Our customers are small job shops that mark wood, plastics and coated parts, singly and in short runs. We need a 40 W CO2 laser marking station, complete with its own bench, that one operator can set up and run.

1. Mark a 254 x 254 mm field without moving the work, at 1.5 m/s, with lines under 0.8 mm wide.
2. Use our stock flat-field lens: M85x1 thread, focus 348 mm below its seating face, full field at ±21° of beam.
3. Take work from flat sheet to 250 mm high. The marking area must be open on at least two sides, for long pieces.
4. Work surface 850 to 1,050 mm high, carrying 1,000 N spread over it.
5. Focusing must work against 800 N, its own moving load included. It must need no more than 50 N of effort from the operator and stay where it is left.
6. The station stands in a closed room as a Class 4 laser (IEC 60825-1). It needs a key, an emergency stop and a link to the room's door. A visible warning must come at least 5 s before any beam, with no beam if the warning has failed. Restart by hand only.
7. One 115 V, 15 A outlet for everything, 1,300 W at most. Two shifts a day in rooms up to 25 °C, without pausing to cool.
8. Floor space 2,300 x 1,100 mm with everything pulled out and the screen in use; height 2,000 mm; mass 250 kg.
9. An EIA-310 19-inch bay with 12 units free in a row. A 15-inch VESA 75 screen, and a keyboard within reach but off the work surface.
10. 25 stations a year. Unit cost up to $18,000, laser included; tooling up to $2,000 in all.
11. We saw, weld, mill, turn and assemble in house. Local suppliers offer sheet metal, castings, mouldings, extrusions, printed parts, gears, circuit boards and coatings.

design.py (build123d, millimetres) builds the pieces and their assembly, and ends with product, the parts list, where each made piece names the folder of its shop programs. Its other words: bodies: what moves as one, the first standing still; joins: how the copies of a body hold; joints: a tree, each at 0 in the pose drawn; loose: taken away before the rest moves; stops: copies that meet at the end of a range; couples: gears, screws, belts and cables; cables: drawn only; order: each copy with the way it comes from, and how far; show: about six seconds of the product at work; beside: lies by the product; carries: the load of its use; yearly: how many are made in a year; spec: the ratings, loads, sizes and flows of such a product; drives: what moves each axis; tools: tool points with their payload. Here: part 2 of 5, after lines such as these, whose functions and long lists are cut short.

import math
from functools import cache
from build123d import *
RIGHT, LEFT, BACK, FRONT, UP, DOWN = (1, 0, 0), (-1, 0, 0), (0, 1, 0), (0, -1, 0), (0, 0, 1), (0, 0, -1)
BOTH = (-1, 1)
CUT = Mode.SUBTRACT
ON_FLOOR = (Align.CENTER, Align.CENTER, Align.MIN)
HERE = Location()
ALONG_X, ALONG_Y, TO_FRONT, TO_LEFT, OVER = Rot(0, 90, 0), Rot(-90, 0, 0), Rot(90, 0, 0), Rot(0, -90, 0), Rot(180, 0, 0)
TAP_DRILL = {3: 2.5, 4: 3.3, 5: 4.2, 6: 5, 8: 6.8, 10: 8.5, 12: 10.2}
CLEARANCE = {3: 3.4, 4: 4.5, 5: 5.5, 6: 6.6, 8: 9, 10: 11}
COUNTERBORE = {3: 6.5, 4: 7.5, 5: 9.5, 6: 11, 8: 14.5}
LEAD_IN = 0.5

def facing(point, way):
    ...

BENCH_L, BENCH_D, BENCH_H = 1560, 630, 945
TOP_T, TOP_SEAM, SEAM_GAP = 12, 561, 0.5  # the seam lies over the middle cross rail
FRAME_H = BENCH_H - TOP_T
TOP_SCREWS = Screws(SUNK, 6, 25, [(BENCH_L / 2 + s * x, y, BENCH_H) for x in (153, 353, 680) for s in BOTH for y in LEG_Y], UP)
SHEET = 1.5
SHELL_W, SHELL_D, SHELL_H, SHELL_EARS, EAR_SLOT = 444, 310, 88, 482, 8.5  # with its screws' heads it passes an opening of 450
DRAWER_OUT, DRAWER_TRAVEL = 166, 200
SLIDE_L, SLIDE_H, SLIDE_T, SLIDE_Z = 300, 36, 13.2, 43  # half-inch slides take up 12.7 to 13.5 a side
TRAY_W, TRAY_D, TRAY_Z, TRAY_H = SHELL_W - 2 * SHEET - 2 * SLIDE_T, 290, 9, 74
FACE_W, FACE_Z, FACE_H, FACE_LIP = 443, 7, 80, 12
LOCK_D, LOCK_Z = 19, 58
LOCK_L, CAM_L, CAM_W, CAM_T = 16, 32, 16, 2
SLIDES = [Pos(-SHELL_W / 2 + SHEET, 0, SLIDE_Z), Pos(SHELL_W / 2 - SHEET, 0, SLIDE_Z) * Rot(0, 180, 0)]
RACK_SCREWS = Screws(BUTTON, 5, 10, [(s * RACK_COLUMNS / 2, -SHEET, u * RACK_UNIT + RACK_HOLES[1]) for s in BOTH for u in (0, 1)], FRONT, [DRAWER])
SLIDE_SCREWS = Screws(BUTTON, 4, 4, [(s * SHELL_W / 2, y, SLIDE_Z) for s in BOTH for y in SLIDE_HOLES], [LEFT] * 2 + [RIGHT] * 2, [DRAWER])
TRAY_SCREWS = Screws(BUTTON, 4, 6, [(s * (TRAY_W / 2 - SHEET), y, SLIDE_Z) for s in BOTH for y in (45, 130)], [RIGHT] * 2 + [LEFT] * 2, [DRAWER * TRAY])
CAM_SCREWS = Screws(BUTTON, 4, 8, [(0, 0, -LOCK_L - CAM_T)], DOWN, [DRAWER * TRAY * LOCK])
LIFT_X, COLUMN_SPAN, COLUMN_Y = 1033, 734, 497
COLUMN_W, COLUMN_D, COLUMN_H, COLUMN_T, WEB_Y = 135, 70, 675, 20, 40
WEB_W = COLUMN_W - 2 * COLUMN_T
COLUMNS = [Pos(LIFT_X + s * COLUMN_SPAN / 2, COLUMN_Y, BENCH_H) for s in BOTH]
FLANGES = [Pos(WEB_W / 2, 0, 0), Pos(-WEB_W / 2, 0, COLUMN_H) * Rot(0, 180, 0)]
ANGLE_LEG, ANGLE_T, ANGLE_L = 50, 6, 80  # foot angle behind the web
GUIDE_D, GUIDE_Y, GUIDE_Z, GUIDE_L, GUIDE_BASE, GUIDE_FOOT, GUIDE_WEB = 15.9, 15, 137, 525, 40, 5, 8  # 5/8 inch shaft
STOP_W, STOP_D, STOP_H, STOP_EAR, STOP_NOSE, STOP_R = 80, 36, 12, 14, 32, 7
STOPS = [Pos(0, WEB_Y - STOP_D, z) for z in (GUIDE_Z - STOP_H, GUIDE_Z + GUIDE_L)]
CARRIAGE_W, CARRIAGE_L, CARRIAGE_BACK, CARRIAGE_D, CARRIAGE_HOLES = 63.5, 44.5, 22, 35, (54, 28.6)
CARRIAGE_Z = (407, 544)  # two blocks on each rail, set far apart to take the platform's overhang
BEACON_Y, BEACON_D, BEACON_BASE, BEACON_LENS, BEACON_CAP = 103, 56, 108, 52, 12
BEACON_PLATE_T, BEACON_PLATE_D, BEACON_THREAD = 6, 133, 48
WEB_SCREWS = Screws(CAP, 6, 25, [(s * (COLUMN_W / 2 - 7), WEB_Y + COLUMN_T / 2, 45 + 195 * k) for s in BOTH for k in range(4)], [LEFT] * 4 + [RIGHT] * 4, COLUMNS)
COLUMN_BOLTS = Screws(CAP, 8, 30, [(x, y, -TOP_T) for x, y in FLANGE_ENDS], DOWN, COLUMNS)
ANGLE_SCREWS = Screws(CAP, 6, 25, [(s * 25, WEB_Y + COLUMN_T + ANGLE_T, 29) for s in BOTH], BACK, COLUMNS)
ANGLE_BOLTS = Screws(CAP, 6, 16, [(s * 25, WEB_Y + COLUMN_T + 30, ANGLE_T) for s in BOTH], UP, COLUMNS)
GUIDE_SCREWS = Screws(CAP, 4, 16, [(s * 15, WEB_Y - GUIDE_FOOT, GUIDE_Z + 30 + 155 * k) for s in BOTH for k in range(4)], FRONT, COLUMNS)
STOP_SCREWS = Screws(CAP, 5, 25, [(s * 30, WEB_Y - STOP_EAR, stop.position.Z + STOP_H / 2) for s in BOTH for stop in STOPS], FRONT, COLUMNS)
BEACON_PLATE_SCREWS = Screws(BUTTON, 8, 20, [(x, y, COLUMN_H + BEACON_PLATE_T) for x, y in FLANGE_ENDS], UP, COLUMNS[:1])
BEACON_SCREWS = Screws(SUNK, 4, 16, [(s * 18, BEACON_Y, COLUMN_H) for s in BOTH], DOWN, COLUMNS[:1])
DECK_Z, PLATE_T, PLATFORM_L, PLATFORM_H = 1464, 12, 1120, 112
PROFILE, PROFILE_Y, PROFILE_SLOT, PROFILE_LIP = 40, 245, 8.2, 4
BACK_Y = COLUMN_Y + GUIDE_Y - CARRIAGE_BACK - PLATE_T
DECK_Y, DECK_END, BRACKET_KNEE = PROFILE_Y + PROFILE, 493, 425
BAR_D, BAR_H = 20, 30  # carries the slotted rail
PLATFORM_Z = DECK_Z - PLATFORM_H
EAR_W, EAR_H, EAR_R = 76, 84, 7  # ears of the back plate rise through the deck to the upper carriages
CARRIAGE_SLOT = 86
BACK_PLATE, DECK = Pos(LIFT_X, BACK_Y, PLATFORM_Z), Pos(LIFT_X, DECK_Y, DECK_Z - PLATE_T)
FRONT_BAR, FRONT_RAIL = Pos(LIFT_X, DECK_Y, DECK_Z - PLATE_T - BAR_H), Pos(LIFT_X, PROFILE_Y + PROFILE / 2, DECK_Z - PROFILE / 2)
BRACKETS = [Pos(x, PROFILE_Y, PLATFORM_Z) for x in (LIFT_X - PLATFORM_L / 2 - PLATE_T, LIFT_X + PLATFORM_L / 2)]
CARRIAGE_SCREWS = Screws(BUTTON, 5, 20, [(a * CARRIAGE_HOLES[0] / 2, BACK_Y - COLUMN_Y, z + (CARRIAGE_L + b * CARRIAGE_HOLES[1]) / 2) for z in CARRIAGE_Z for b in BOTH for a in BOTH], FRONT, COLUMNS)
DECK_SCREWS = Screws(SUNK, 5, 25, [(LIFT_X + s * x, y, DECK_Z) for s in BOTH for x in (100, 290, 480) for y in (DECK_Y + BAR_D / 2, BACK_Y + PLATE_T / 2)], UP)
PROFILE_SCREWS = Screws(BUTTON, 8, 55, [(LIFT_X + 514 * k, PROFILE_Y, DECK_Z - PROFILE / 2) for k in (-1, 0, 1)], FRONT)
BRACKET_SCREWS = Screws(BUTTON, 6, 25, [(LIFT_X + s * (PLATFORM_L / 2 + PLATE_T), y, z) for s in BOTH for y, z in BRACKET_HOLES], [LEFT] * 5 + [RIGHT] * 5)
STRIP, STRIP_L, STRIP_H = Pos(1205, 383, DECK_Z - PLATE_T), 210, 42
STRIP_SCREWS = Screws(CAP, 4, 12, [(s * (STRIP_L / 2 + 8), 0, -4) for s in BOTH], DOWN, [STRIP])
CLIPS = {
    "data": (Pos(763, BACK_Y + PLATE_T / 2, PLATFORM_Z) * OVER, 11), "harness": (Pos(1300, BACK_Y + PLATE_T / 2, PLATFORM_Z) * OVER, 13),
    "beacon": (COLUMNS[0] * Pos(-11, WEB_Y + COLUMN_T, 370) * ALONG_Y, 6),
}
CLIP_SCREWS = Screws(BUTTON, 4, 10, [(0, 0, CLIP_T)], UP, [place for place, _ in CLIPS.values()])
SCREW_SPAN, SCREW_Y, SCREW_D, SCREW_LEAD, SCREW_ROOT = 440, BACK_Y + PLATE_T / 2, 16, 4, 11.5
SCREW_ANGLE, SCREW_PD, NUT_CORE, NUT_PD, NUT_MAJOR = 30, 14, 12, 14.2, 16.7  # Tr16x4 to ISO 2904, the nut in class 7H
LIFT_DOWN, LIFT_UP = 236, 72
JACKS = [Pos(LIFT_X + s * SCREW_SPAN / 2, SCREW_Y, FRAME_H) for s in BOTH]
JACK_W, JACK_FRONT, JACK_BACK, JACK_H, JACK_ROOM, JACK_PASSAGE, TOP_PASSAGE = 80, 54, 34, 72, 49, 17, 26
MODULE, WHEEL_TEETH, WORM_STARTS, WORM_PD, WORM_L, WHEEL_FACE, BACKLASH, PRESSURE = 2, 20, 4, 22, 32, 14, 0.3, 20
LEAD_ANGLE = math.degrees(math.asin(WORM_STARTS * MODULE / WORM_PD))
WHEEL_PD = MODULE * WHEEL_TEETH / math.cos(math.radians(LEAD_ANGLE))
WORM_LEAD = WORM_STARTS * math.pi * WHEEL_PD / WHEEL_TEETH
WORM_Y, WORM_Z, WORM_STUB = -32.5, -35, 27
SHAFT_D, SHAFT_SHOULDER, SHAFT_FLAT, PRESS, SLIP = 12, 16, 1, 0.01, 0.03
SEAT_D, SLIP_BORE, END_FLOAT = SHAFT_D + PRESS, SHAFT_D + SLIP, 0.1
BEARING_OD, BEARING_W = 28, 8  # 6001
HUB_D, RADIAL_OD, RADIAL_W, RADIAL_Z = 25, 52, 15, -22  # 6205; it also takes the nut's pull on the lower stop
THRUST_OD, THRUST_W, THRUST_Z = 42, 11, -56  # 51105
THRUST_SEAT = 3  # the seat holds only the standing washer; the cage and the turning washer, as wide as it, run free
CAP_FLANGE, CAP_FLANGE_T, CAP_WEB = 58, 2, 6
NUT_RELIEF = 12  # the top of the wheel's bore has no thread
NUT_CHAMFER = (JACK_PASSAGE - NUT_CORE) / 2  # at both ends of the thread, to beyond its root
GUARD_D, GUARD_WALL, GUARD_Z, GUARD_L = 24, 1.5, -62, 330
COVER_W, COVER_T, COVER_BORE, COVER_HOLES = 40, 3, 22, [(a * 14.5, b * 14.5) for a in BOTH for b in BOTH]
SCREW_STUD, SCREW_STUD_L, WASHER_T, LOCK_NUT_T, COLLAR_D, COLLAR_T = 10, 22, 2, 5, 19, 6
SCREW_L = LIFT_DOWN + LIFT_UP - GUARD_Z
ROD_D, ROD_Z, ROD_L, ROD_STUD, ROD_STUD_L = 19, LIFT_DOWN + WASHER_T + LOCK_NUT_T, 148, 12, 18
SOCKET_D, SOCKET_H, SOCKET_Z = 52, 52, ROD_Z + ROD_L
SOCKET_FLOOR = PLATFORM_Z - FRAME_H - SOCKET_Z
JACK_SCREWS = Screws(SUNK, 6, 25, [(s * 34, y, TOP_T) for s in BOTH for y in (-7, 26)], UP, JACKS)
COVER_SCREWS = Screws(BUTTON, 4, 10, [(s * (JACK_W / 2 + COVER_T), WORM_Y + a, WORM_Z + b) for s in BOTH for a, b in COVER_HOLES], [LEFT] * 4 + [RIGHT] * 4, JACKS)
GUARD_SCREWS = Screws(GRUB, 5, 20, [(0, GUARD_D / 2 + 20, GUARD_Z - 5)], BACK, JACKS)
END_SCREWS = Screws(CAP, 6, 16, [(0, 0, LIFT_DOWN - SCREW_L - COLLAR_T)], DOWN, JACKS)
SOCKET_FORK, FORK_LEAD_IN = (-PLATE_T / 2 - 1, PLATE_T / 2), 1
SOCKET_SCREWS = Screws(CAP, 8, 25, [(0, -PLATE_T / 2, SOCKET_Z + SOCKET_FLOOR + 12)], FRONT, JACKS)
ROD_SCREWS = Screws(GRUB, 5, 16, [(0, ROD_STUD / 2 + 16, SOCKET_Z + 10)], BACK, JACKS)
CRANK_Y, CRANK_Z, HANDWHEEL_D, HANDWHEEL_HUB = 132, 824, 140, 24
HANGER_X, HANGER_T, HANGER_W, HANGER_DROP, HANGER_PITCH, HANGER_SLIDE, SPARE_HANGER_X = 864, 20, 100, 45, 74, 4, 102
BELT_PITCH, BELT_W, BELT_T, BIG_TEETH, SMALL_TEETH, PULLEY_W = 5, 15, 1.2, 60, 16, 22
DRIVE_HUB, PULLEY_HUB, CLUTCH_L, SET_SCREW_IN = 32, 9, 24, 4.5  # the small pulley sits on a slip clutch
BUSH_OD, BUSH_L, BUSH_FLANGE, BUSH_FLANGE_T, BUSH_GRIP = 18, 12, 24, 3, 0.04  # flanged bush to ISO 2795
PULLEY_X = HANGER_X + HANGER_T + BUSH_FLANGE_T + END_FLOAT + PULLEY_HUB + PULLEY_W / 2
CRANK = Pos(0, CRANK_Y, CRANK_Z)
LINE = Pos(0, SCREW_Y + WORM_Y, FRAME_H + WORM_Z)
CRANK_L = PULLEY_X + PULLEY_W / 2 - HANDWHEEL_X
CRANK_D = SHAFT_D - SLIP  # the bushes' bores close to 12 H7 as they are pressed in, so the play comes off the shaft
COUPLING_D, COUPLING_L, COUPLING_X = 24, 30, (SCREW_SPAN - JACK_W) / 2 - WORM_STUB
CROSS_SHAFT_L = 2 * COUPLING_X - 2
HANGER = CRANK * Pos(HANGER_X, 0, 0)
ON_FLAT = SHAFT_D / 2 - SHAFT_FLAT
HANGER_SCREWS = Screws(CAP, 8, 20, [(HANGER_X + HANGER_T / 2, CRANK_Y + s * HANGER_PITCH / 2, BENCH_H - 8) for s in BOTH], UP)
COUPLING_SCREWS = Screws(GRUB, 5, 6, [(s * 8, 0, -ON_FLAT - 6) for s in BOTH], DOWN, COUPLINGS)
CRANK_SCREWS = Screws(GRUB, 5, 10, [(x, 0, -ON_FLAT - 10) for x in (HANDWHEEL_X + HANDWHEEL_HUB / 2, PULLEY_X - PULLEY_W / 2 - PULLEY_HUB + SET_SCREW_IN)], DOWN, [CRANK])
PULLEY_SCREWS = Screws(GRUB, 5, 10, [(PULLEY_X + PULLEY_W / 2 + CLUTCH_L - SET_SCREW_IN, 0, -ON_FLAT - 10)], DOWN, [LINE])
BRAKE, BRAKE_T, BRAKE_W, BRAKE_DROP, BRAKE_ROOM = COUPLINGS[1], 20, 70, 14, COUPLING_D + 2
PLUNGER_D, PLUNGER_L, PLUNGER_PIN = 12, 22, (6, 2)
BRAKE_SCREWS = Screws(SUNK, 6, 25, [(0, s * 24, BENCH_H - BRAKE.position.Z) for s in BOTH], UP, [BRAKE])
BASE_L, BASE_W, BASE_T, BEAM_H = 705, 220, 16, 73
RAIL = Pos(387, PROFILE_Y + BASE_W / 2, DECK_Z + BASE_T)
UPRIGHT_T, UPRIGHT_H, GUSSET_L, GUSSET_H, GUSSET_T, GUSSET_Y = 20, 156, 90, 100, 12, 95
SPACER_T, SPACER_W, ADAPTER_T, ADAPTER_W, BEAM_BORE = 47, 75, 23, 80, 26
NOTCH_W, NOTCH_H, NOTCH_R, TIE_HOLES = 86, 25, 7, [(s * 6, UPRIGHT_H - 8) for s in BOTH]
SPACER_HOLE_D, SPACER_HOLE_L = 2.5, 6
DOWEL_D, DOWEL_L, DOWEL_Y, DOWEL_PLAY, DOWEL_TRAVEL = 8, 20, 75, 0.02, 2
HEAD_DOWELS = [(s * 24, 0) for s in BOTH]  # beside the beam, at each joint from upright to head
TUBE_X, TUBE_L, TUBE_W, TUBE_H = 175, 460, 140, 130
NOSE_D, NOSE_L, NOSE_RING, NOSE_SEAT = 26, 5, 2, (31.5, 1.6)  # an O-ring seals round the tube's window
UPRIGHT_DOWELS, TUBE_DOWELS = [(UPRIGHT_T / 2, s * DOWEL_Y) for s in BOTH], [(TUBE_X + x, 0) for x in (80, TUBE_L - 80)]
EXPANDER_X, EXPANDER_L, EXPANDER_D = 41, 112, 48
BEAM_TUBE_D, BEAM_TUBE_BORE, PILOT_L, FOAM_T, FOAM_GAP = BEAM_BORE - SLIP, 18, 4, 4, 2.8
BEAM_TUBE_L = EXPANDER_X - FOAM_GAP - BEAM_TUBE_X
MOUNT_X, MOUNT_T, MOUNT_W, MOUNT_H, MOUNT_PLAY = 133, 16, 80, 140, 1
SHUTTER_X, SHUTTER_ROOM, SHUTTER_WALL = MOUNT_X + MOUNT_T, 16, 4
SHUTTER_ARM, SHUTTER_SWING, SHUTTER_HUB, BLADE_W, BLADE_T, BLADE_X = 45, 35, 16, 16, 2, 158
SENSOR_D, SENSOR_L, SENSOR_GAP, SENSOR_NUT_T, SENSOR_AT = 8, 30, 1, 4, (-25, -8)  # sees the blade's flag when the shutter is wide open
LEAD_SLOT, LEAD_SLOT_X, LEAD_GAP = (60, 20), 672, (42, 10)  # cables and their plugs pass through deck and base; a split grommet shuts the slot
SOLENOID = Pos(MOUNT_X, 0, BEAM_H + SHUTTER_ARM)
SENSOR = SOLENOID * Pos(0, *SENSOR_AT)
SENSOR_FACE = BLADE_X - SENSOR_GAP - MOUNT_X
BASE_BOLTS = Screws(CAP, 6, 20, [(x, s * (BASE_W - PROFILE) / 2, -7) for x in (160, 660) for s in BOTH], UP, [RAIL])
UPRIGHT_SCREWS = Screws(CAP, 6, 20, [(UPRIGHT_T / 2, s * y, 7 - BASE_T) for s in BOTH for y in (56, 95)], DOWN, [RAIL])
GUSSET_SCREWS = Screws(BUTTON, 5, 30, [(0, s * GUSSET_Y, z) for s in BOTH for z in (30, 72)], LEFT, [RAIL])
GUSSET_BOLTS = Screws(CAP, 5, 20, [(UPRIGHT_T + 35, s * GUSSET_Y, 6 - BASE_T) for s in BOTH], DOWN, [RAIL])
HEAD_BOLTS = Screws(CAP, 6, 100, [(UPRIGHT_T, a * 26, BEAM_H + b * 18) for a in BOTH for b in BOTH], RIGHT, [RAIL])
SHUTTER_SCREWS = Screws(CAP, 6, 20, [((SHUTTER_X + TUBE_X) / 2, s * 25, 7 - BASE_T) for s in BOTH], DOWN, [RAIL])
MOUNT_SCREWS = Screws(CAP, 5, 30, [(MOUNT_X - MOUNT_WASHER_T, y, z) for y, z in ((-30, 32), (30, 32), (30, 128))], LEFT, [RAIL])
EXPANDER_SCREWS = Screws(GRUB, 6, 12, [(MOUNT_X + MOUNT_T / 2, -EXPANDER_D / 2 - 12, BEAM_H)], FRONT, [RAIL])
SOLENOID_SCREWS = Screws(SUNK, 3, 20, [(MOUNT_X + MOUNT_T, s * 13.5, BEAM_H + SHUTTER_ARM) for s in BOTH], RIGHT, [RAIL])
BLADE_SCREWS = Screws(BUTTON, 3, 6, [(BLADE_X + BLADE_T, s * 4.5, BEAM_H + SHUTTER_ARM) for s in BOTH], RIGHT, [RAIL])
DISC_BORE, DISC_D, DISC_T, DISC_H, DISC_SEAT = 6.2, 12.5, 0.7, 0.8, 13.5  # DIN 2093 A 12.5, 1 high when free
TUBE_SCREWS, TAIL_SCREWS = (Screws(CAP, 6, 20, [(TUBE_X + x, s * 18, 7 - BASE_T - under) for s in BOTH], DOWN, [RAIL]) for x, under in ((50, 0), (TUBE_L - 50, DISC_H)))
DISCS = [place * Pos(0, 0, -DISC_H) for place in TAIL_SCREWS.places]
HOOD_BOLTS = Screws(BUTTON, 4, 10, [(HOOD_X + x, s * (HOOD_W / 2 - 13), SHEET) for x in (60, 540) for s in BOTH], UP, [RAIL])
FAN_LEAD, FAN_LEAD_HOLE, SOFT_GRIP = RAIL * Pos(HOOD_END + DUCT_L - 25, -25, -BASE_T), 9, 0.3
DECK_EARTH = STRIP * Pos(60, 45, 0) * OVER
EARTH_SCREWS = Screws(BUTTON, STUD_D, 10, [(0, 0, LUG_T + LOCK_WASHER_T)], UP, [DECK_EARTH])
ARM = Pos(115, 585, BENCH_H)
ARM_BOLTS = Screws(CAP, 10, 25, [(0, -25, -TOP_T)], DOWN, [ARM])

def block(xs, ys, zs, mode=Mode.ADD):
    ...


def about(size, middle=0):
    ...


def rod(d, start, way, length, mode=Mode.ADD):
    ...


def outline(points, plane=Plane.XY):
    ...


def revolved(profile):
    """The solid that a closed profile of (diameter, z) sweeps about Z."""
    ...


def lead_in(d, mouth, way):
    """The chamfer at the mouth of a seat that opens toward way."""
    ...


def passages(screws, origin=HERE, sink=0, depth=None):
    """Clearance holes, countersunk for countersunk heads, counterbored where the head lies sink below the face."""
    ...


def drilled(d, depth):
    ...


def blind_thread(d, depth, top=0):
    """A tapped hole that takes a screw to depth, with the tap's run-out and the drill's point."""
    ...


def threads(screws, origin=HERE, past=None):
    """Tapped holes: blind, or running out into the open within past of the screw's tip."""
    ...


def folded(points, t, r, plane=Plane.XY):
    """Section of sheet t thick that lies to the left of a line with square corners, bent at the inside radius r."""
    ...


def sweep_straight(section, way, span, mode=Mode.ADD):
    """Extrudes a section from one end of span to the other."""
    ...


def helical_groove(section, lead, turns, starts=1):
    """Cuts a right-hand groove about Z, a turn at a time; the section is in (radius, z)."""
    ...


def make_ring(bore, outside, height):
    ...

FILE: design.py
def hanger_slots(x):
    """Counterbored slots for the handwheel's hanger, which slides in them to tension the belt."""
    for width, depth in ((COUNTERBORE[8], 8), (CLEARANCE[8], TOP_T)):
        with BuildSketch(Plane.XY.offset(TOP_T), mode=Mode.PRIVATE) as slots:
            with Locations(*[(x, CRANK_Y + s * HANGER_PITCH / 2) for s in BOTH]):
                SlotCenterToCenter(HANGER_SLIDE, width, rotation=90)
        extrude(slots.sketch, amount=-depth, mode=CUT)


@cache
def make_left_top():
    origin = Pos(0, 0, FRAME_H)
    with BuildPart() as top:
        block((0, TOP_SEAM - SEAM_GAP), (0, BENCH_D), (0, TOP_T))
        passages(TOP_SCREWS, origin)
        passages(ARM_BOLTS, ARM.inverse() * origin)
        hanger_slots(SPARE_HANGER_X)
    return top.part


@cache
def make_right_top():
    origin = Pos(TOP_SEAM, 0, FRAME_H)
    with BuildPart() as top:
        block((0, BENCH_L - TOP_SEAM), (0, BENCH_D), (0, TOP_T))
        passages(TOP_SCREWS, origin)
        for column in COLUMNS:
            passages(COLUMN_BOLTS, column.inverse() * origin)
            threads(ANGLE_BOLTS, column.inverse() * origin, past=TOP_T)
        for jack in JACKS:
            passages(JACK_SCREWS, jack.inverse() * origin)
            rod(TOP_PASSAGE, (origin.inverse() * jack).position, UP, TOP_T, CUT)
        hanger_slots(HANGER_X + HANGER_T / 2 - TOP_SEAM)
        passages(BRAKE_SCREWS, BRAKE.inverse() * origin)
    return top.part


# Keyboard drawer


@cache
def make_drawer_shell():
    half, bend = SHELL_W / 2, 2 * SHEET
    with BuildPart() as shell:
        sweep_straight(folded([(half, 0), (half, SHELL_H), (-half, SHELL_H), (-half, 0)], SHEET, SHEET, Plane.XZ), BACK, (bend, SHELL_D))
        for s in BOTH:
            ear = [(s * SHELL_EARS / 2, 0), (s * half, 0), (s * half, 10)]
            sweep_straight(folded(ear[::s], SHEET, SHEET), UP, (0, SHELL_H - 2 * bend))
        with BuildSketch(Plane.XZ):
            with Locations(*[(spot.position.X, spot.position.Z) for spot in RACK_SCREWS.spots]):
                SlotOverall(EAR_SLOT, CLEARANCE[RACK_SCREWS.d])
        extrude(amount=SHEET, both=True, mode=CUT)
        passages(SLIDE_SCREWS)
        block(about(2 * CAM_W), about(CAM_T + 2, LOCK_L - SHEET + CAM_T / 2), (SHELL_H - SHEET, SHELL_H), CUT)  # the lock's cam swings into it
    return shell.part


@cache
def make_drawer_tray():
    half, relief = TRAY_W / 2, 2 * SHEET + 0.5
    with BuildPart() as tray:
        sweep_straight(folded([(-half, TRAY_H), (-half, 0), (half, 0), (half, TRAY_H)], SHEET, SHEET, Plane.XZ), BACK, (relief, TRAY_D - relief))
        sweep_straight(folded([(0, TRAY_H - 4), (0, 0), (TRAY_D, 0), (TRAY_D, TRAY_H - 4)], SHEET, SHEET, Plane.YZ), RIGHT, about(TRAY_W - 2 * relief))
        passages(TRAY_SCREWS, Pos(0, 0, TRAY_Z))
        rod(LOCK_D + 0.4, (0, 0, LOCK_Z - TRAY_Z), BACK, SHEET, CUT)
    return tray.part


@cache
def make_drawer_front():
    with BuildPart() as front:
        sweep_straight(folded([(0, 0), (0, FACE_H), (-FACE_LIP, FACE_H)], SHEET, 2 * SHEET, Plane.YZ), RIGHT, about(FACE_W))
        rod(LOCK_D + 0.4, (0, 0, LOCK_Z - FACE_Z), FRONT, SHEET, CUT)
    return front.part


@cache
def make_slide_channel():
    with BuildPart() as channel:
        block((0, 10), (0, SLIDE_L), about(SLIDE_H))
        block((3, 10), (0, SLIDE_L), about(SLIDE_H - 6), CUT)
        block((3, 5), (0, 10), about(10))
        threads(SLIDE_SCREWS, SLIDES[0], past=1)
    return channel.part


@cache
def make_slide_runner():
    with BuildPart() as runner:
        block((5.2, SLIDE_T), (0, TRAY_D), about(SLIDE_H - 6.2))
        block((5.2, 7.5), (0, DRAWER_TRAVEL), about(16), CUT)
        block((3.2, 5.2), (DRAWER_TRAVEL + 10, DRAWER_TRAVEL + 20), about(10))
        threads(TRAY_SCREWS, SLIDES[0], past=1)
    return runner.part


@cache
def make_lock():
    with BuildPart() as lock:
        add(revolved([(0, -LOCK_L), (LOCK_D, -LOCK_L), (LOCK_D, 0), (23, 0), (23, 1), (20, 2.5), (0, 2.5)]))
        block(about(8), about(2), (-4, 2.5), CUT)
        threads(CAM_SCREWS, past=2)
    return lock.part


@cache
def make_lock_cam():
    with BuildPart() as cam:
        with BuildSketch():
            with Locations(((CAM_L - CAM_W / 2) / 2, 0)):
                SlotOverall(CAM_L + CAM_W / 2, CAM_W)
            Circle(CLEARANCE[CAM_SCREWS.d] / 2, mode=CUT)
        extrude(amount=-CAM_T)
    return cam.part


# Columns


@cache
def make_column_flange():
    with BuildPart() as flange:
        block((0, COLUMN_T), (0, COLUMN_D), (0, COLUMN_H))
        passages(WEB_SCREWS, FLANGES[0], sink=7)
        for end in FLANGES:
            threads(COLUMN_BOLTS, end)
    return flange.part


@cache
def make_column_web():
    origin = Pos(0, WEB_Y, 0)
    with BuildPart() as web:
        block(about(WEB_W), (0, COLUMN_T), (0, COLUMN_H))
        threads(WEB_SCREWS, origin)
        for screws in (ANGLE_SCREWS, GUIDE_SCREWS, STOP_SCREWS):
            threads(screws, origin, past=COLUMN_T)
        threads(CLIP_SCREWS, CLIPS["beacon"][0].inverse() * COLUMNS[0] * origin, past=COLUMN_T)
    return web.part


@cache
def make_column_foot():
    origin = Pos(0, WEB_Y + COLUMN_T, 0)
    with BuildPart() as foot:
        sweep_straight(outline([(0, 0), (ANGLE_LEG, 0), (ANGLE_LEG, ANGLE_T), (ANGLE_T, ANGLE_T), (ANGLE_T, ANGLE_LEG), (0, ANGLE_LEG)], Plane.YZ), RIGHT, about(ANGLE_L))
        passages(ANGLE_SCREWS, origin)
        passages(ANGLE_BOLTS, origin)
    return foot.part


@cache
def make_guide_stop():
    with BuildPart() as stop:
        with BuildSketch() as face:
            Rectangle(STOP_NOSE, STOP_D, align=(Align.CENTER, Align.MIN))
            with Locations((0, STOP_D)):
                Rectangle(STOP_W, STOP_EAR, align=(Align.CENTER, Align.MAX))
            fillet(face.vertices().filter_by(lambda v: abs(v.X) < STOP_W / 2 - 1), STOP_R)
        extrude(amount=STOP_H)
        passages(STOP_SCREWS, STOPS[0])
    return stop.part


@cache
def make_guide_support():
    with BuildPart() as support:
        block(about(GUIDE_BASE), (WEB_Y - GUIDE_FOOT, WEB_Y), (0, GUIDE_L))
        block(about(GUIDE_WEB), (GUIDE_Y, WEB_Y), (0, GUIDE_L))
        rod(GUIDE_D, (0, GUIDE_Y, 0), UP, GUIDE_L, CUT)
        passages(GUIDE_SCREWS, Pos(0, 0, GUIDE_Z))
    return support.part


@cache
def make_carriage():
    with BuildPart() as carriage:
        block(about(CARRIAGE_W), (GUIDE_Y - CARRIAGE_BACK, GUIDE_Y - CARRIAGE_BACK + CARRIAGE_D), (0, CARRIAGE_L))
        rod(GUIDE_D + 0.03, (0, GUIDE_Y, 0), UP, CARRIAGE_L, CUT)
        block(about(GUIDE_WEB + 2), (GUIDE_Y, WEB_Y), (0, CARRIAGE_L), CUT)
        threads(CARRIAGE_SCREWS, Pos(0, 0, CARRIAGE_Z[0]), past=2)
    return carriage.part


@cache
def make_beacon_plate():
    origin = Pos(0, 0, COLUMN_H)
    with BuildPart() as plate:
        with BuildSketch():
            RectangleRounded(COLUMN_W, BEACON_PLATE_D, 3, align=(Align.CENTER, Align.MIN))
        extrude(amount=BEACON_PLATE_T)
        passages(BEACON_PLATE_SCREWS, origin)
        passages(BEACON_SCREWS, origin)
    return plate.part


def beacon_spigot(z):
    return [(BEACON_THREAD, z), (BEACON_THREAD, z + 6), (0, z + 6)]


@cache
def make_beacon_base():
    with BuildPart() as base:
        add(revolved([(0, 0), (BEACON_D, 0), (BEACON_D, 10), (BEACON_D - 6, 16), (BEACON_D - 6, 70), (BEACON_D, 76), (BEACON_D, BEACON_BASE), *beacon_spigot(BEACON_BASE)]))
        threads(BEACON_SCREWS, Pos(0, BEACON_Y, COLUMN_H + BEACON_PLATE_T), past=2)
    return base.part


@cache
def make_beacon_lens():
    ribs = [point for z in range(32, 48, 4) for point in ((BEACON_D, z), (BEACON_D - 3, z + 1), (BEACON_D - 3, z + 2), (BEACON_D, z + 3))]
    with BuildPart() as lens:
        add(revolved([(0, 8), (BEACON_THREAD, 8), (BEACON_THREAD, 0), (BEACON_D, 0), *ribs, (BEACON_D, BEACON_LENS), *beacon_spigot(BEACON_LENS)]))
    return lens.part


@cache
def make_beacon_cap():
    with BuildPart() as cap:
        Cylinder(BEACON_D / 2, BEACON_CAP, align=ON_FLOOR)
        fillet(cap.edges().sort_by(Axis.Z)[-1], 4)
        rod(BEACON_THREAD, (0, 0, 0), UP, 8, CUT)
    return cap.part


# Worm jacks and hand drive

JACK_STEPS = [(CAP_FLANGE + 0.4, -CAP_FLANGE_T), (RADIAL_OD, RADIAL_Z - END_FLOAT), (JACK_ROOM, THRUST_Z + THRUST_SEAT), (THRUST_OD, THRUST_Z), (HUB_D + 3, THRUST_Z - 1.5), (JACK_PASSAGE, -JACK_H)]


@cache
def make_jack_housing():
    with BuildPart() as housing:
        block(about(JACK_W), (-JACK_FRONT, JACK_BACK), (-JACK_H, 0))
        fillet(housing.edges().filter_by(Axis.Z), 2)
        for d, floor in JACK_STEPS:
            rod(d, (0, 0, floor), UP, -floor, CUT)
        rod(GUARD_D + 0.1, (0, 0, GUARD_Z), DOWN, JACK_H, CUT)
        rod(BEARING_OD, (-JACK_W / 2, WORM_Y, WORM_Z), RIGHT, JACK_W, CUT)
        lead_in(RADIAL_OD, (0, 0, -CAP_FLANGE_T), UP)
        lead_in(GUARD_D + 0.1, (0, 0, -JACK_H), DOWN)
        for s in BOTH:
            lead_in(BEARING_OD, (s * JACK_W / 2, WORM_Y, WORM_Z), (s, 0, 0))
        threads(JACK_SCREWS)
        threads(COVER_SCREWS)
        threads(GUARD_SCREWS, past=2)
    return housing.part


CAP_RIM = RADIAL_Z + RADIAL_W + END_FLOAT
JACK_CAP_OUTSIDE = [(CAP_FLANGE - 1, 0), (CAP_FLANGE, -0.5), (CAP_FLANGE, -CAP_FLANGE_T), (RADIAL_OD - 0.05, -CAP_FLANGE_T), (RADIAL_OD - 0.05, CAP_RIM + 0.5), (RADIAL_OD - 1.05, CAP_RIM)]
JACK_CAP_INSIDE = [(RADIAL_OD - 8, CAP_RIM), (RADIAL_OD - 8, -CAP_WEB), (JACK_PASSAGE, -CAP_WEB), (JACK_PASSAGE, 0)]


@cache
def make_jack_cap():
    with BuildPart() as cap:
        add(revolved(JACK_CAP_OUTSIDE + JACK_CAP_INSIDE))
    return cap.part


def shaft_flat(span):
    """The flat that a set screw bears on, on the +X side of a shaft along Z."""
    block((ON_FLAT, SHAFT_D), about(SHAFT_SHOULDER), span, CUT)


WORM_OD, WORM_ROOT = WORM_PD + 2 * MODULE, WORM_PD - 2.5 * MODULE
WORM_FLANK = math.tan(math.radians(PRESSURE)) / math.cos(math.radians(LEAD_ANGLE))
WORM_GAP = WORM_LEAD / WORM_STARTS / 2 - 2.5 * MODULE * WORM_FLANK
WORM_END, WORM_TIP, WORM_NECK = -JACK_W / 2, JACK_W / 2 + WORM_STUB, JACK_W / 2 - BEARING_W - END_FLOAT
WORM_PROFILE = [(SHAFT_D - 1, WORM_END), (SEAT_D, WORM_END + 0.5), (SEAT_D, -WORM_NECK), (SHAFT_SHOULDER, -WORM_NECK), (SHAFT_SHOULDER, -WORM_L / 2), (WORM_OD, -WORM_L / 2), (WORM_OD, WORM_L / 2), (SHAFT_SHOULDER, WORM_L / 2), (SHAFT_SHOULDER, WORM_NECK), (SEAT_D, WORM_NECK), (SEAT_D, WORM_TIP - 0.5), (SHAFT_D - 1, WORM_TIP)]
WORM_FLAT, WORM_FILLET = (WORM_TIP - 15, WORM_TIP), 1
UNDERCUT_D, UNDERCUT_R = 10.8, 0.6  # run-out for the grinding wheel at both bearing shoulders


def solid_of(profile):
    return revolved([(0, profile[0][1]), *profile, (0, profile[-1][1])])


@cache
def make_worm():
    root, over = WORM_ROOT / 2, WORM_OD / 2 + 0.5
    mouth = WORM_GAP / 2 + (over - root) * WORM_FLANK
    with BuildPart() as worm:
        add(solid_of(WORM_PROFILE))
        fillet(worm.edges().filter_by(GeomType.CIRCLE).group_by(SortBy.RADIUS)[-2].filter_by_position(Axis.Z, -WORM_L / 2, WORM_L / 2), WORM_FILLET)
        with BuildSketch(Plane.XZ):
            with Locations(*[(UNDERCUT_D / 2 + 2, s * (WORM_NECK + UNDERCUT_R)) for s in BOTH]):
                SlotOverall(4, 2 * UNDERCUT_R)
        revolve(axis=Axis.Z, mode=CUT)
        helical_groove([(root, -WORM_GAP / 2), (over, -mouth), (over, mouth), (root, WORM_GAP / 2)], WORM_LEAD, range(-1, 1), WORM_STARTS)
        shaft_flat(WORM_FLAT)
    return worm.part


WHEEL_OD, WHEEL_LOW, WHEEL_HIGH = WHEEL_PD + 2 * MODULE, THRUST_Z + 5.5 - WORM_Z, RADIAL_Z + RADIAL_W - WORM_Z

WHEEL_PROFILE = [(HUB_D - 1, WHEEL_LOW), (HUB_D + PRESS, WHEEL_LOW + 0.5), (HUB_D + PRESS, THRUST_Z + THRUST_W - WORM_Z), (HUB_D + 8, THRUST_Z + THRUST_W - WORM_Z), (HUB_D + 8, -WHEEL_FACE / 2), (WHEEL_OD, -WHEEL_FACE / 2), (WHEEL_OD, WHEEL_FACE / 2), (HUB_D + 6, WHEEL_FACE / 2), (HUB_D + 6, RADIAL_Z - WORM_Z), (HUB_D + PRESS, RADIAL_Z - WORM_Z), (HUB_D + PRESS, WHEEL_HIGH - 0.5), (HUB_D - 1, WHEEL_HIGH)]


def involute_teeth():
    """Cross-section of the helical wheel, with a tooth on +X."""
    pitch, tip, root = WHEEL_PD / 2, WHEEL_OD / 2, WHEEL_PD / 2 - 1.25 * MODULE
    base = pitch * math.cos(math.atan(WORM_FLANK))
    roll = lambda r: math.tan(math.acos(base / r)) - math.acos(base / r)
    half = lambda r: math.pi / 2 / WHEEL_TEETH - BACKLASH / WHEEL_PD + roll(pitch) - roll(max(r, base))
    radii = [root, *(base + (tip - base) * k / 4 for k in range(5))]
    at = lambda r, a: Vector(r * math.cos(a), r * math.sin(a))
    step, edges = 2 * math.pi / WHEEL_TEETH, []
    for a in (k * step for k in range(WHEEL_TEETH)):
        rise, fall = [at(r, a - half(r)) for r in radii], [at(r, a + half(r)) for r in radii[::-1]]
        edges += [Edge.make_spline(rise), Edge.make_three_point_arc(rise[-1], at(tip, a), fall[0]), Edge.make_spline(fall), Edge.make_three_point_arc(fall[-1], at(root, a + step / 2), at(root, a + step - half(root)))]
    return Face(Wire(edges))


NUT_PHASE = (LIFT_DOWN - WORM_Z + SCREW_LEAD / 2) % SCREW_LEAD  # where the nut's groove crosses +X
NUT_TOP = WHEEL_HIGH - NUT_RELIEF
NUT_BORE = [(JACK_PASSAGE, WHEEL_LOW), (NUT_CORE, WHEEL_LOW + NUT_CHAMFER), (NUT_CORE, NUT_TOP - NUT_CHAMFER), (JACK_PASSAGE, NUT_TOP), (JACK_PASSAGE, WHEEL_HIGH)]


def groove_width(deeper):
    """Of the trapezoidal thread, so much deeper than its pitch diameter, on the diameter."""
    return SCREW_LEAD / 2 - deeper * math.tan(math.radians(SCREW_ANGLE / 2))


@cache
def make_worm_wheel():
    twist = math.degrees(WHEEL_FACE * math.tan(math.radians(LEAD_ANGLE)) / (WHEEL_PD / 2))
    flank = [(d / 2, groove_width(d - NUT_PD) / 2) for d in (NUT_CORE - 0.4, NUT_MAJOR)]
    groove = [(r, NUT_PHASE + s * half) for s in BOTH for r, half in flank[::-s]]
    with BuildPart() as wheel:
        add(solid_of([(min(d, HUB_D + 8), z) for d, z in WHEEL_PROFILE if (d, z) != (WHEEL_OD, -WHEEL_FACE / 2)]))
        add(Solid.extrude_linear_with_rotation(Pos(0, 0, -WHEEL_FACE / 2) * Rot(0, 0, -twist / 2) * involute_teeth(), (0, 0, 0), (0, 0, WHEEL_FACE), twist))
        add(solid_of(NUT_BORE), mode=CUT)
        helical_groove(groove, SCREW_LEAD, range(math.floor(WHEEL_LOW / SCREW_LEAD) - 1, math.ceil(NUT_TOP / SCREW_LEAD) + 1))
    return wheel.part


@cache
def make_bearing_cover():
    with BuildPart() as cover:
        with BuildSketch():
            RectangleRounded(COVER_W, COVER_W, 4)
            Circle(COVER_BORE / 2, mode=CUT)
            with Locations(*COVER_HOLES):
                Circle(CLEARANCE[COVER_SCREWS.d] / 2, mode=CUT)
        extrude(amount=COVER_T)
    return cover.part


@cache
def make_lift_screw():
    root, over = SCREW_ROOT / 2, SCREW_D / 2 + 0.2
    gap = lambda r: groove_width(SCREW_PD - 2 * r) / 2
    with BuildPart() as spindle:
        add(solid_of([(SCREW_D, -SCREW_L), (SCREW_D, 0), (SCREW_STUD, 0), (SCREW_STUD, SCREW_STUD_L)]))
        helical_groove([(root, -gap(root)), (over, -gap(over)), (over, gap(over)), (root, gap(root))], SCREW_LEAD, range(-math.ceil(SCREW_L / SCREW_LEAD), -1))  # it runs out at the lower end, which is wound into the nut
        threads(END_SCREWS, Pos(0, 0, LIFT_DOWN), past=2)
    return spindle.part


@cache
def make_stop_collar():
    return make_ring(CLEARANCE[END_SCREWS.d], COLLAR_D, COLLAR_T)


@cache
def make_guard_tube():
    return make_ring(GUARD_D - 2 * GUARD_WALL, GUARD_D, GUARD_L)


@cache
def make_guard_plug():
    shank = GUARD_D - 2 * GUARD_WALL + SOFT_GRIP
    with BuildPart() as plug:
        add(solid_of([(GUARD_D - 2, -2), (GUARD_D, -1), (GUARD_D, 0), (shank, 0), (shank, 7), (shank - 2, 8)]))
    return plug.part


ROD_RELIEF, ROD_NECK, ROD_TOMMY, ROD_THREAD = 3, 9.5, 4.5, SCREW_STUD_L - WASHER_T - LOCK_NUT_T
ROD_PROFILE = [(ROD_D - 1, 0), (ROD_D, 0.5), (ROD_D, ROD_L), (ROD_STUD, ROD_L), (ROD_STUD, ROD_L + ROD_STUD_L - 1), (ROD_STUD - 2, ROD_L + ROD_STUD_L)]


@cache
def make_extension_rod():
    with BuildPart() as extension:
        add(solid_of(ROD_PROFILE))
        add(Pos(0, 0, ROD_L) * make_ring(ROD_NECK, ROD_D, ROD_RELIEF), mode=CUT)
        add(OVER * revolved(blind_thread(SCREW_STUD, ROD_THREAD)), mode=CUT)
        rod(ROD_TOMMY, (0, -ROD_D / 2, ROD_L / 2), BACK, ROD_D, CUT)
    return extension.part


SOCKET_PROFILE = [(SOCKET_D - 2, 0), (SOCKET_D, 1), (SOCKET_D, SOCKET_H - 1), (SOCKET_D - 2, SOCKET_H)]


@cache
def make_socket(slot=True):
    origin, (front, rear), neck = Pos(0, 0, SOCKET_Z), SOCKET_FORK, SOCKET_H - FORK_LEAD_IN
    fork = [(front, SOCKET_FLOOR), (rear, SOCKET_FLOOR), (rear, neck), (rear + FORK_LEAD_IN, SOCKET_H), (front - FORK_LEAD_IN, SOCKET_H), (front, neck)]
    with BuildPart() as socket:
        add(solid_of(SOCKET_PROFILE))
        if slot:
            sweep_straight(outline(fork, Plane.YZ), RIGHT, about(SOCKET_D), CUT)
        rod(ROD_STUD, (0, 0, 0), UP, SOCKET_FLOOR, CUT)
        passages(SOCKET_SCREWS, origin, sink=SOCKET_D / 2, depth=PLATE_T)
        threads(SOCKET_SCREWS, origin, past=10)
        threads(ROD_SCREWS, origin, past=2)
    return socket.part


@cache
def make_coupling():
    with BuildPart() as coupling:
        add(ALONG_X * revolved([(SLIP_BORE, -COUPLING_L / 2), *COUPLING_PROFILE, (SLIP_BORE, COUPLING_L / 2)]))
        for s in BOTH:
            lead_in(SLIP_BORE, (s * COUPLING_L / 2, 0, 0), (s, 0, 0))
        threads(COUPLING_SCREWS, past=2)
    return coupling.part


@cache
def make_brake_block():
    with BuildPart() as holder:
        block(about(BRAKE_T), about(BRAKE_W), (-BRAKE_DROP, FRAME_H - BRAKE.position.Z))
        block(about(BRAKE_T), about(BRAKE_ROOM), (-BRAKE_DROP, BRAKE_ROOM / 2), CUT)
        rod(PLUNGER_D, (0, -BRAKE_W / 2, 0), BACK, BRAKE_W, CUT)
        threads(BRAKE_SCREWS)
    return holder.part


@cache
def make_brake_plunger():
    """The tip of its pin is at z = 0."""
    tip, reach = PLUNGER_PIN
    with BuildPart() as plunger:
        add(revolved([(0, 0), (tip, 0), (tip, reach), (PLUNGER_D, reach), (PLUNGER_D, PLUNGER_L), (0, PLUNGER_L)]))
        block(about(PLUNGER_D + 2), about(1.6), (PLUNGER_L - 2, PLUNGER_L + 1), CUT)
    return plunger.part


COUPLING_PROFILE = [(COUPLING_D - 1, -COUPLING_L / 2), (COUPLING_D, 0.5 - COUPLING_L / 2), (COUPLING_D, COUPLING_L / 2 - 0.5), (COUPLING_D - 1, COUPLING_L / 2)]
CROSS_FLATS = [(-CROSS_SHAFT_L / 2, round(PULLEY_X + PULLEY_W / 2 + CLUTCH_L - LIFT_X)), (CROSS_SHAFT_L / 2 - 15, CROSS_SHAFT_L / 2)]
CRANK_FLATS = [(-CRANK_L / 2, HANDWHEEL_HUB - 5 - CRANK_L / 2), (CRANK_L / 2 - PULLEY_W - PULLEY_HUB, CRANK_L / 2)]


def drive_shaft(d, length, flats):
    with BuildPart() as shaft:
        Cylinder(d / 2, length)
        chamfer(shaft.edges().filter_by(GeomType.CIRCLE), LEAD_IN)
        for span in flats:
            shaft_flat(span)
    return shaft.part


@cache
def make_cross_shaft():
    return drive_shaft(SHAFT_D, CROSS_SHAFT_L, CROSS_FLATS)


@cache
def make_crank_shaft():
    return drive_shaft(CRANK_D, CRANK_L, CRANK_FLATS)


@cache
def make_bush():
    shank, outside = BUSH_FLANGE_T - BUSH_L, BUSH_OD + BUSH_GRIP
    with BuildPart() as bush:
        add(revolved([(SLIP_BORE, shank), (outside - 1, shank), (outside, shank + 0.5), (outside, 0), (BUSH_FLANGE, 0), (BUSH_FLANGE, BUSH_FLANGE_T), (SLIP_BORE, BUSH_FLANGE_T)]))
    return bush.part


@cache
def make_hanger():
    with BuildPart() as hanger:
        block((0, HANGER_T), about(HANGER_W), (-HANGER_DROP, FRAME_H - CRANK_Z))
        fillet(hanger.edges().filter_by(Axis.X).group_by(Axis.Z)[0], 3)
        rod(BUSH_OD, (0, 0, 0), RIGHT, HANGER_T, CUT)
        lead_in(BUSH_OD, (0, 0, 0), LEFT)
        lead_in(BUSH_OD, (HANGER_T, 0, 0), RIGHT)
        threads(HANGER_SCREWS, HANGER)
    return hanger.part


HANDWHEEL_RIM, HANDWHEEL_DISH = 18, 21


@cache
def make_handwheel():
    radius = (HANDWHEEL_D - HANDWHEEL_RIM) / 2
    with BuildPart() as wheel:
        with BuildSketch(Plane.XZ):
            with Locations((radius, -HANDWHEEL_DISH)):
                RectangleRounded(HANDWHEEL_RIM, HANDWHEEL_RIM, 7.5)
        revolve(axis=Axis.Z)
        Cylinder(DRIVE_HUB / 2, HANDWHEEL_HUB, align=ON_FLOOR)
        for turn in (90, 210, 330):
            with BuildSketch(Plane.XZ.rotated((0, 0, turn))):
                Polygon((10, 0.5), (radius, -4 - HANDWHEEL_DISH), (radius, 4 - HANDWHEEL_DISH), (10, 14), align=None)
            extrude(amount=6, both=True)
        add(Pos(0, radius, -HANDWHEEL_DISH) * solid_of([(10, -62), (16, -56), (18, -44), (11, -20), (13, -14), (13, -3)]))
        rod(SLIP_BORE, (0, 0, -5), UP, HANDWHEEL_HUB + 5, CUT)
        rod(CRANK_SCREWS.d, (0, 0, HANDWHEEL_HUB / 2), RIGHT, DRIVE_HUB / 2, CUT)
    return wheel.part


def pulley_d(teeth):
    return teeth * BELT_PITCH / math.pi - BELT_T


@cache
def make_pulley(teeth, hub_length):
    d, half = pulley_d(teeth), PULLEY_W / 2
    with BuildPart() as pulley:
        with BuildSketch():
            Circle(d / 2)
            with PolarLocations(d / 2 - 0.6, teeth):
                Circle(1.5, mode=CUT)
        extrude(amount=half, both=True)
        for z in (-half, half - 1.5):
            rod(d + 6, (0, 0, z), UP, 1.5)
        rod(DRIVE_HUB, (0, 0, half), UP, hub_length)
        rod(SLIP_BORE, (0, 0, -half), UP, PULLEY_W + hub_length, CUT)
        rod(PULLEY_SCREWS.d, (0, 0, half + hub_length - SET_SCREW_IN), RIGHT, DRIVE_HUB / 2, CUT)
    return pulley.part


def belt_loop(extra):
    span = (LINE.position - CRANK.position).length
    big, small = pulley_d(BIG_TEETH) / 2 + extra, pulley_d(SMALL_TEETH) / 2 + extra
    sin = (big - small) / span
    a, b = [[(x + r * sin, s * r * math.sqrt(1 - sin * sin)) for s in BOTH] for x, r in ((0, big), (span, small))]
    return Face(Wire([Edge.make_three_point_arc(a[1], (-big, 0), a[0]), Edge.make_line(a[0], b[0]), Edge.make_three_point_arc(b[0], (span + small, 0), b[1]), Edge.make_line(b[1], a[1])]))


@cache
def make_belt():
    with BuildPart() as belt:
        extrude(belt_loop(BELT_T), amount=BELT_W / 2, both=True)
        extrude(belt_loop(0), amount=BELT_W / 2, both=True, mode=CUT)
    return belt.part


# Platform


@cache
def make_back_plate():
    top, lowest = PLATFORM_H - PLATE_T, CARRIAGE_SCREWS.places[0].position.Z - PLATFORM_Z
    with BuildPart() as plate:
        with BuildSketch(Plane.XZ) as face:
            Rectangle(PLATFORM_L, top, align=(Align.CENTER, Align.MIN))
            with Locations(*[(s * COLUMN_SPAN / 2, top + EAR_H / 2) for s in BOTH]):
                Rectangle(EAR_W, EAR_H)
            fillet(face.vertices().filter_by(lambda v: abs(v.X) < PLATFORM_L / 2 - 1), EAR_R)
            with Locations(*[(s * COLUMN_SPAN / 2, lowest) for s in BOTH]):
                SlotOverall(CARRIAGE_SLOT, CLEARANCE[CARRIAGE_SCREWS.d], mode=CUT)
        extrude(amount=-PLATE_T)
        for column, jack in zip(COLUMNS, JACKS):
            passages(CARRIAGE_SCREWS, column.inverse() * BACK_PLATE)
            passages(SOCKET_SCREWS, jack.inverse() * BACK_PLATE)
        threads(DECK_SCREWS, BACK_PLATE)
        threads(BRACKET_SCREWS, BACK_PLATE)
        for name in ("data", "harness"):
            threads(CLIP_SCREWS, CLIPS[name][0].inverse() * BACK_PLATE)
    return plate.part


def lead_slot(place, size, height, mode=Mode.ADD, more=0):
    with BuildSketch(Plane(place), mode=Mode.PRIVATE) as slot:
        SlotOverall(size[0] + more, size[1] + more, rotation=90)
    extrude(slot.sketch, amount=height, mode=mode)


@cache
def make_lead_grommet():
    with BuildPart() as grommet:
        lead_slot(HERE, LEAD_SLOT, 2, more=6)
        lead_slot(HERE, LEAD_SLOT, -BASE_T, more=SOFT_GRIP)
        lead_slot(Pos(0, 0, 2), LEAD_GAP, -BASE_T - 2, CUT)
    return grommet.part


@cache
def make_lead_bush():
    outside = FAN_LEAD_HOLE + SOFT_GRIP
    with BuildPart() as bush:
        add(revolved([(6, -PLATE_T), (outside, -PLATE_T), (outside, 0), (13, 0), (13, 1.5), (6, 1.5)]))
    return bush.part


@cache
def make_deck():
    with BuildPart() as deck:
        with BuildSketch():
            Rectangle(PLATFORM_L, DECK_END - DECK_Y, align=(Align.CENTER, Align.MIN))
            with Locations(*[(s * COLUMN_SPAN / 2, BACK_Y - DECK_Y - EAR_R) for s in BOTH]):
                RectangleRounded(EAR_W + 2 * EAR_R + 2, 4 * PLATE_T, EAR_R, align=(Align.CENTER, Align.MIN), mode=CUT)
        extrude(amount=PLATE_T)
        passages(DECK_SCREWS, DECK)
        threads(BRACKET_SCREWS, DECK)
        threads(BASE_BOLTS, RAIL.inverse() * DECK, past=PLATE_T)
        threads(STRIP_SCREWS, STRIP.inverse() * DECK, past=PLATE_T)
        lead_slot(DECK.inverse() * RAIL * Pos(LEAD_SLOT_X, 0, 0), LEAD_SLOT, -BASE_T - PLATE_T, CUT)
        threads(EARTH_SCREWS, DECK_EARTH.inverse() * DECK, past=PLATE_T)
        for place in TUBE_SCREWS.places + TAIL_SCREWS.places + SHUTTER_SCREWS.places:  # these screws come out through the deck
            rod(COUNTERBORE[TUBE_SCREWS.d], (DECK.inverse() * place).position, DOWN, BASE_T + PLATE_T, CUT)
        rod(FAN_LEAD_HOLE, (DECK.inverse() * FAN_LEAD).position, DOWN, PLATE_T, CUT)
    return deck.part


@cache
def make_front_bar():
    with BuildPart() as bar:
        block(about(PLATFORM_L), (0, BAR_D), (0, BAR_H))
        threads(DECK_SCREWS, FRONT_BAR)
        threads(BRACKET_SCREWS, FRONT_BAR)
        threads(PROFILE_SCREWS, FRONT_BAR, past=BAR_D)
    return bar.part


def profile_section():
    """Corners of the 40 x 40 slot-8 section."""
    half, slot, lip = PROFILE / 2, PROFILE_SLOT / 2, PROFILE / 2 - PROFILE_LIP
    side = [(half, 1.5 - half), (half, -13), (half - 0.8, -12), (half, -11), (half, -slot), (lip, -slot), (lip, -10), (12.5, -10), (7.5, -5)]
    side += [(a, -b) for a, b in side[::-1]]
    return [point for turn in range(4) for point in [((a, b), (-b, a), (-a, -b), (b, -a))[turn] for a, b in side]]


@cache
def make_front_rail():
    with BuildPart() as rail:
        sweep_straight(outline(profile_section(), Plane.YZ), RIGHT, about(PLATFORM_L))
        rod(TAP_DRILL[BRACKET_SCREWS.d], (-PLATFORM_L / 2, 0, 0), RIGHT, PLATFORM_L, CUT)
        threads(BRACKET_SCREWS, FRONT_RAIL, past=2)
        passages(PROFILE_SCREWS, FRONT_RAIL)
    return rail.part


@cache
def make_end_bracket():
    depth = DECK_END - PROFILE_Y
    with BuildPart() as bracket:
        sweep_straight(outline([(0, PLATFORM_H), (0, PLATFORM_H - PROFILE), (BRACKET_KNEE - PROFILE_Y, 0), (depth, 0), (depth, PLATFORM_H)], Plane.YZ), RIGHT, (0, PLATE_T))
        passages(BRACKET_SCREWS, BRACKETS[0])
    return bracket.part


@cache
def make_slot_nut():
    with BuildPart() as nut:
        block(about(20), about(13), (-5, 0))
        block(about(20), about(PROFILE_SLOT - 0.4), (0, 3))
        rod(BASE_BOLTS.d, (0, 0, -5), UP, 8, CUT)
    return nut.part


@cache
def make_terminal_strip():
    with BuildPart() as strip:
        block(about(STRIP_L + 32), about(35), (-4, 0))
        block(about(STRIP_L), about(44), (-STRIP_H, -4))
        for k in range(1, 14):
            block(about(1.5, STRIP_L * (k / 14 - 0.5)), about(44), (-STRIP_H, 12 - STRIP_H), CUT)
        passages(STRIP_SCREWS)
    return strip.part


# Laser rail


def dowel_holes(points, origin=HERE):
    """Blind holes that dowels are pressed into, upward from z = 0."""
    with Locations(*[origin.inverse() * Pos(x, y) for x, y in points]):
        add(OVER * revolved(drilled(DOWEL_D - PRESS, DOWEL_L / 2 + 4)), mode=CUT)


def dowel_slots(points, plane, depth, d=DOWEL_D, turn=0):
    with BuildSketch(plane, mode=Mode.PRIVATE) as slots:
        with Locations(*points):
            SlotOverall(d + DOWEL_TRAVEL, d + DOWEL_PLAY, rotation=turn)
    extrude(slots.sketch, amount=depth, mode=CUT)


@cache
def make_laser_base():
    with BuildPart() as base:
        block((0, BASE_L), about(BASE_W), (-BASE_T, 0))
        for screws in (BASE_BOLTS, UPRIGHT_SCREWS, GUSSET_BOLTS, SHUTTER_SCREWS, TUBE_SCREWS):
            passages(screws, sink=7)
        for disc in DISCS:
            seat = (RAIL.inverse() * disc).position
            rod(DISC_SEAT, seat, DOWN, BASE_T, CUT)
            rod(CLEARANCE[TAIL_SCREWS.d], seat, UP, BASE_T, CUT)
        threads(HOOD_BOLTS, past=BASE_T)
        lead_slot(Pos(LEAD_SLOT_X, 0, 0), LEAD_SLOT, -BASE_T, CUT)
        for (hole, slot), turn in ((UPRIGHT_DOWELS, 90), (TUBE_DOWELS, 0)):
            rod(DOWEL_D + DOWEL_PLAY, (*hole, 0), DOWN, BASE_T, CUT)
            dowel_slots([slot], Plane.XY, -BASE_T, turn=turn)
    return base.part


@cache
def make_disc_spring():
    with BuildPart() as disc:
        add(revolved([(DISC_D, 0), (DISC_D, DISC_T), (DISC_BORE, DISC_H), (DISC_BORE, DISC_H - DISC_T)]))
    return disc.part


@cache
def make_upright():
    with BuildPart() as upright:
        with BuildSketch(Plane.YZ):
            Rectangle(BASE_W, UPRIGHT_H, align=(Align.CENTER, Align.MIN))
            RectangleRounded(NOTCH_W, 2 * NOTCH_H, NOTCH_R, mode=CUT)
            with Locations((0, BEAM_H)):
                Circle(BEAM_BORE / 2, mode=CUT)
            with Locations(*TIE_HOLES):
                Circle(CLEARANCE[3] / 2, mode=CUT)
        extrude(amount=UPRIGHT_T)
        lead_in(BEAM_BORE, (UPRIGHT_T, 0, BEAM_H), RIGHT)
        passages(HEAD_BOLTS)
        passages(GUSSET_SCREWS)
        threads(UPRIGHT_SCREWS)
        dowel_holes(UPRIGHT_DOWELS)
        dowel_slots(HEAD_DOWELS, Plane.YZ.shift_origin((0, 0, BEAM_H)), DOWEL_L / 2 + 1)
    return upright.part


@cache
def make_gusset():
    origin = Pos(UPRIGHT_T, GUSSET_Y, 0)
    with BuildPart() as gusset:
        sweep_straight(outline([(0, 0), (GUSSET_L, 0), (GUSSET_L, 3), (3, GUSSET_H), (0, GUSSET_H)], Plane.XZ), BACK, about(GUSSET_T))
        threads(GUSSET_SCREWS, origin)
        threads(GUSSET_BOLTS, origin)
    return gusset.part


def beam_block(width, thickness):
    block((-thickness, 0), about(width), about(width))
    fillet(edges().filter_by(Axis.X), 3)
    rod(BEAM_BORE, (0, 0, 0), LEFT, thickness, CUT)
    lead_in(BEAM_BORE, (0, 0, 0), RIGHT)
    passages(HEAD_BOLTS, Pos(0, 0, BEAM_H))


@cache
def make_head_spacer():
    with BuildPart() as spacer:
        beam_block(SPACER_W, SPACER_T)
        for y, z in HEAD_DOWELS:
            rod(DOWEL_D - PRESS, (0, y, z), LEFT, SPACER_T, CUT)
        add(facing((-SPACER_T / 2, -SPACER_W / 2, 0), FRONT) * revolved(drilled(SPACER_HOLE_D, SPACER_HOLE_L)), mode=CUT)
    return spacer.part


@cache
def make_head_adapter():
    with BuildPart() as adapter:
        beam_block(ADAPTER_W, ADAPTER_T)
        dowel_slots(HEAD_DOWELS, Plane.YZ, -ADAPTER_T)
    return adapter.part


BEAM_TUBE_PROFILE = [(BEAM_TUBE_D - 1, 0), (BEAM_TUBE_D, 0.5), (BEAM_TUBE_D, BEAM_TUBE_L)]


@cache
def make_beam_tube():
    with BuildPart() as tube:
        add(revolved([(BEAM_TUBE_BORE, 0), *BEAM_TUBE_PROFILE, (BEAM_TUBE_BORE, BEAM_TUBE_L)]))
    return tube.part


def mount_outline(bottom):
    with BuildSketch(Plane.YZ, mode=Mode.PRIVATE) as face:
        with Locations((0, bottom)):
            Rectangle(MOUNT_W, MOUNT_H - bottom, align=(Align.CENTER, Align.MIN))
        fillet(face.vertices().group_by(Axis.Y)[-1], 4)
    return face.sketch


@cache
def make_expander_mount():
    origin = Pos(MOUNT_X, 0, 0)
    with BuildPart() as mount:
        extrude(mount_outline(20), amount=MOUNT_T)
        rod(EXPANDER_D + 0.05, (0, 0, BEAM_H), RIGHT, MOUNT_T, CUT)
        lead_in(EXPANDER_D + 0.05, (0, 0, BEAM_H), LEFT)
        rod(SHUTTER_HUB + 1, (0, 0, BEAM_H + SHUTTER_ARM), RIGHT, MOUNT_T, CUT)
        rod(SENSOR_D + 0.5, (origin.inverse() * SENSOR).position, RIGHT, MOUNT_T, CUT)
        for spot in MOUNT_SCREWS.spots:
            rod(CLEARANCE[MOUNT_SCREWS.d] + 2 * MOUNT_PLAY, (0, spot.position.Y, spot.position.Z), RIGHT, MOUNT_T, CUT)
        passages(SOLENOID_SCREWS, origin)
        threads(EXPANDER_SCREWS, origin, past=2)
    return mount.part


@cache
def make_shutter_housing():
    origin, depth = Pos(SHUTTER_X, 0, 0), TUBE_X - SHUTTER_X
    half, low, high = MOUNT_W / 2 - SHUTTER_WALL, BEAM_H - EXPANDER_D / 2 - 3, MOUNT_H - SHUTTER_WALL
    with BuildPart() as housing:
        extrude(mount_outline(0), amount=depth)
        with BuildSketch(Plane.YZ) as room:
            Polygon((-half, low), (half, low), (half, BEAM_H + 20), (8, high), (-half, high), align=None)
            fillet(room.vertices(), 8)
        extrude(amount=SHUTTER_ROOM, mode=CUT)
        rod(NOSE_D + 1, (0, 0, BEAM_H), RIGHT, depth, CUT)
        rod(NOSE_SEAT[0], (depth, 0, BEAM_H), LEFT, NOSE_SEAT[1], CUT)
        threads(MOUNT_SCREWS, origin)
        threads(SHUTTER_SCREWS, origin)
    return housing.part


@cache
def make_nose_ring():
    with BuildPart() as ring:
        Torus((NOSE_D + NOSE_RING) / 2, NOSE_RING / 2)
    return ring.part

@cache
def make_expander():
    d = EXPANDER_D
    with BuildPart() as expander:
        add(revolved([(16, 0), (d - 8, 0), (d - 8, 12), (d, 16), (d, 40), (d - 2, 40), (d - 2, 43), (d, 43), (d, EXPANDER_L), (10, EXPANDER_L), (10, EXPANDER_L - 6), (0, EXPANDER_L - 6), (0, 4), (16, 4)]))
    return expander.part


@cache
def make_shutter_sensor():
    with BuildPart() as sensor:
        rod(SENSOR_D, (0, 0, SENSOR_FACE), DOWN, SENSOR_L)
    return sensor.part


@cache
def make_solenoid():
    with BuildPart() as solenoid:
        rod(34, (0, 0, 0), LEFT, 20)
        rod(6.06, (0, 0, 0), LEFT, 18, CUT)
        threads(SOLENOID_SCREWS, SOLENOID, past=1)
    return solenoid.part


@cache
def make_solenoid_rotor():
    reach = BLADE_X - MOUNT_X
    with BuildPart() as rotor:
        rod(6, (-17.9, 0, 0), RIGHT, reach + 17.9)
        rod(SHUTTER_HUB, (reach, 0, 0), LEFT, 6)
        threads(BLADE_SCREWS, SOLENOID, past=2)
    return rotor.part


@cache
def make_shutter_blade():
    with BuildPart() as blade:
        with BuildSketch(Plane.YZ):
            with Locations((0, -SHUTTER_ARM / 2)):
                SlotCenterToCenter(SHUTTER_ARM, BLADE_W, rotation=90)
            flag = Vector(SENSOR_AT).rotate(Axis.Z, -SHUTTER_SWING)
            SlotCenterPoint(flag / 2, flag, SENSOR_D + 2)
        extrude(amount=BLADE_T)
        passages(BLADE_SCREWS, Pos(BLADE_X, 0, BEAM_H + SHUTTER_ARM))
    return blade.part
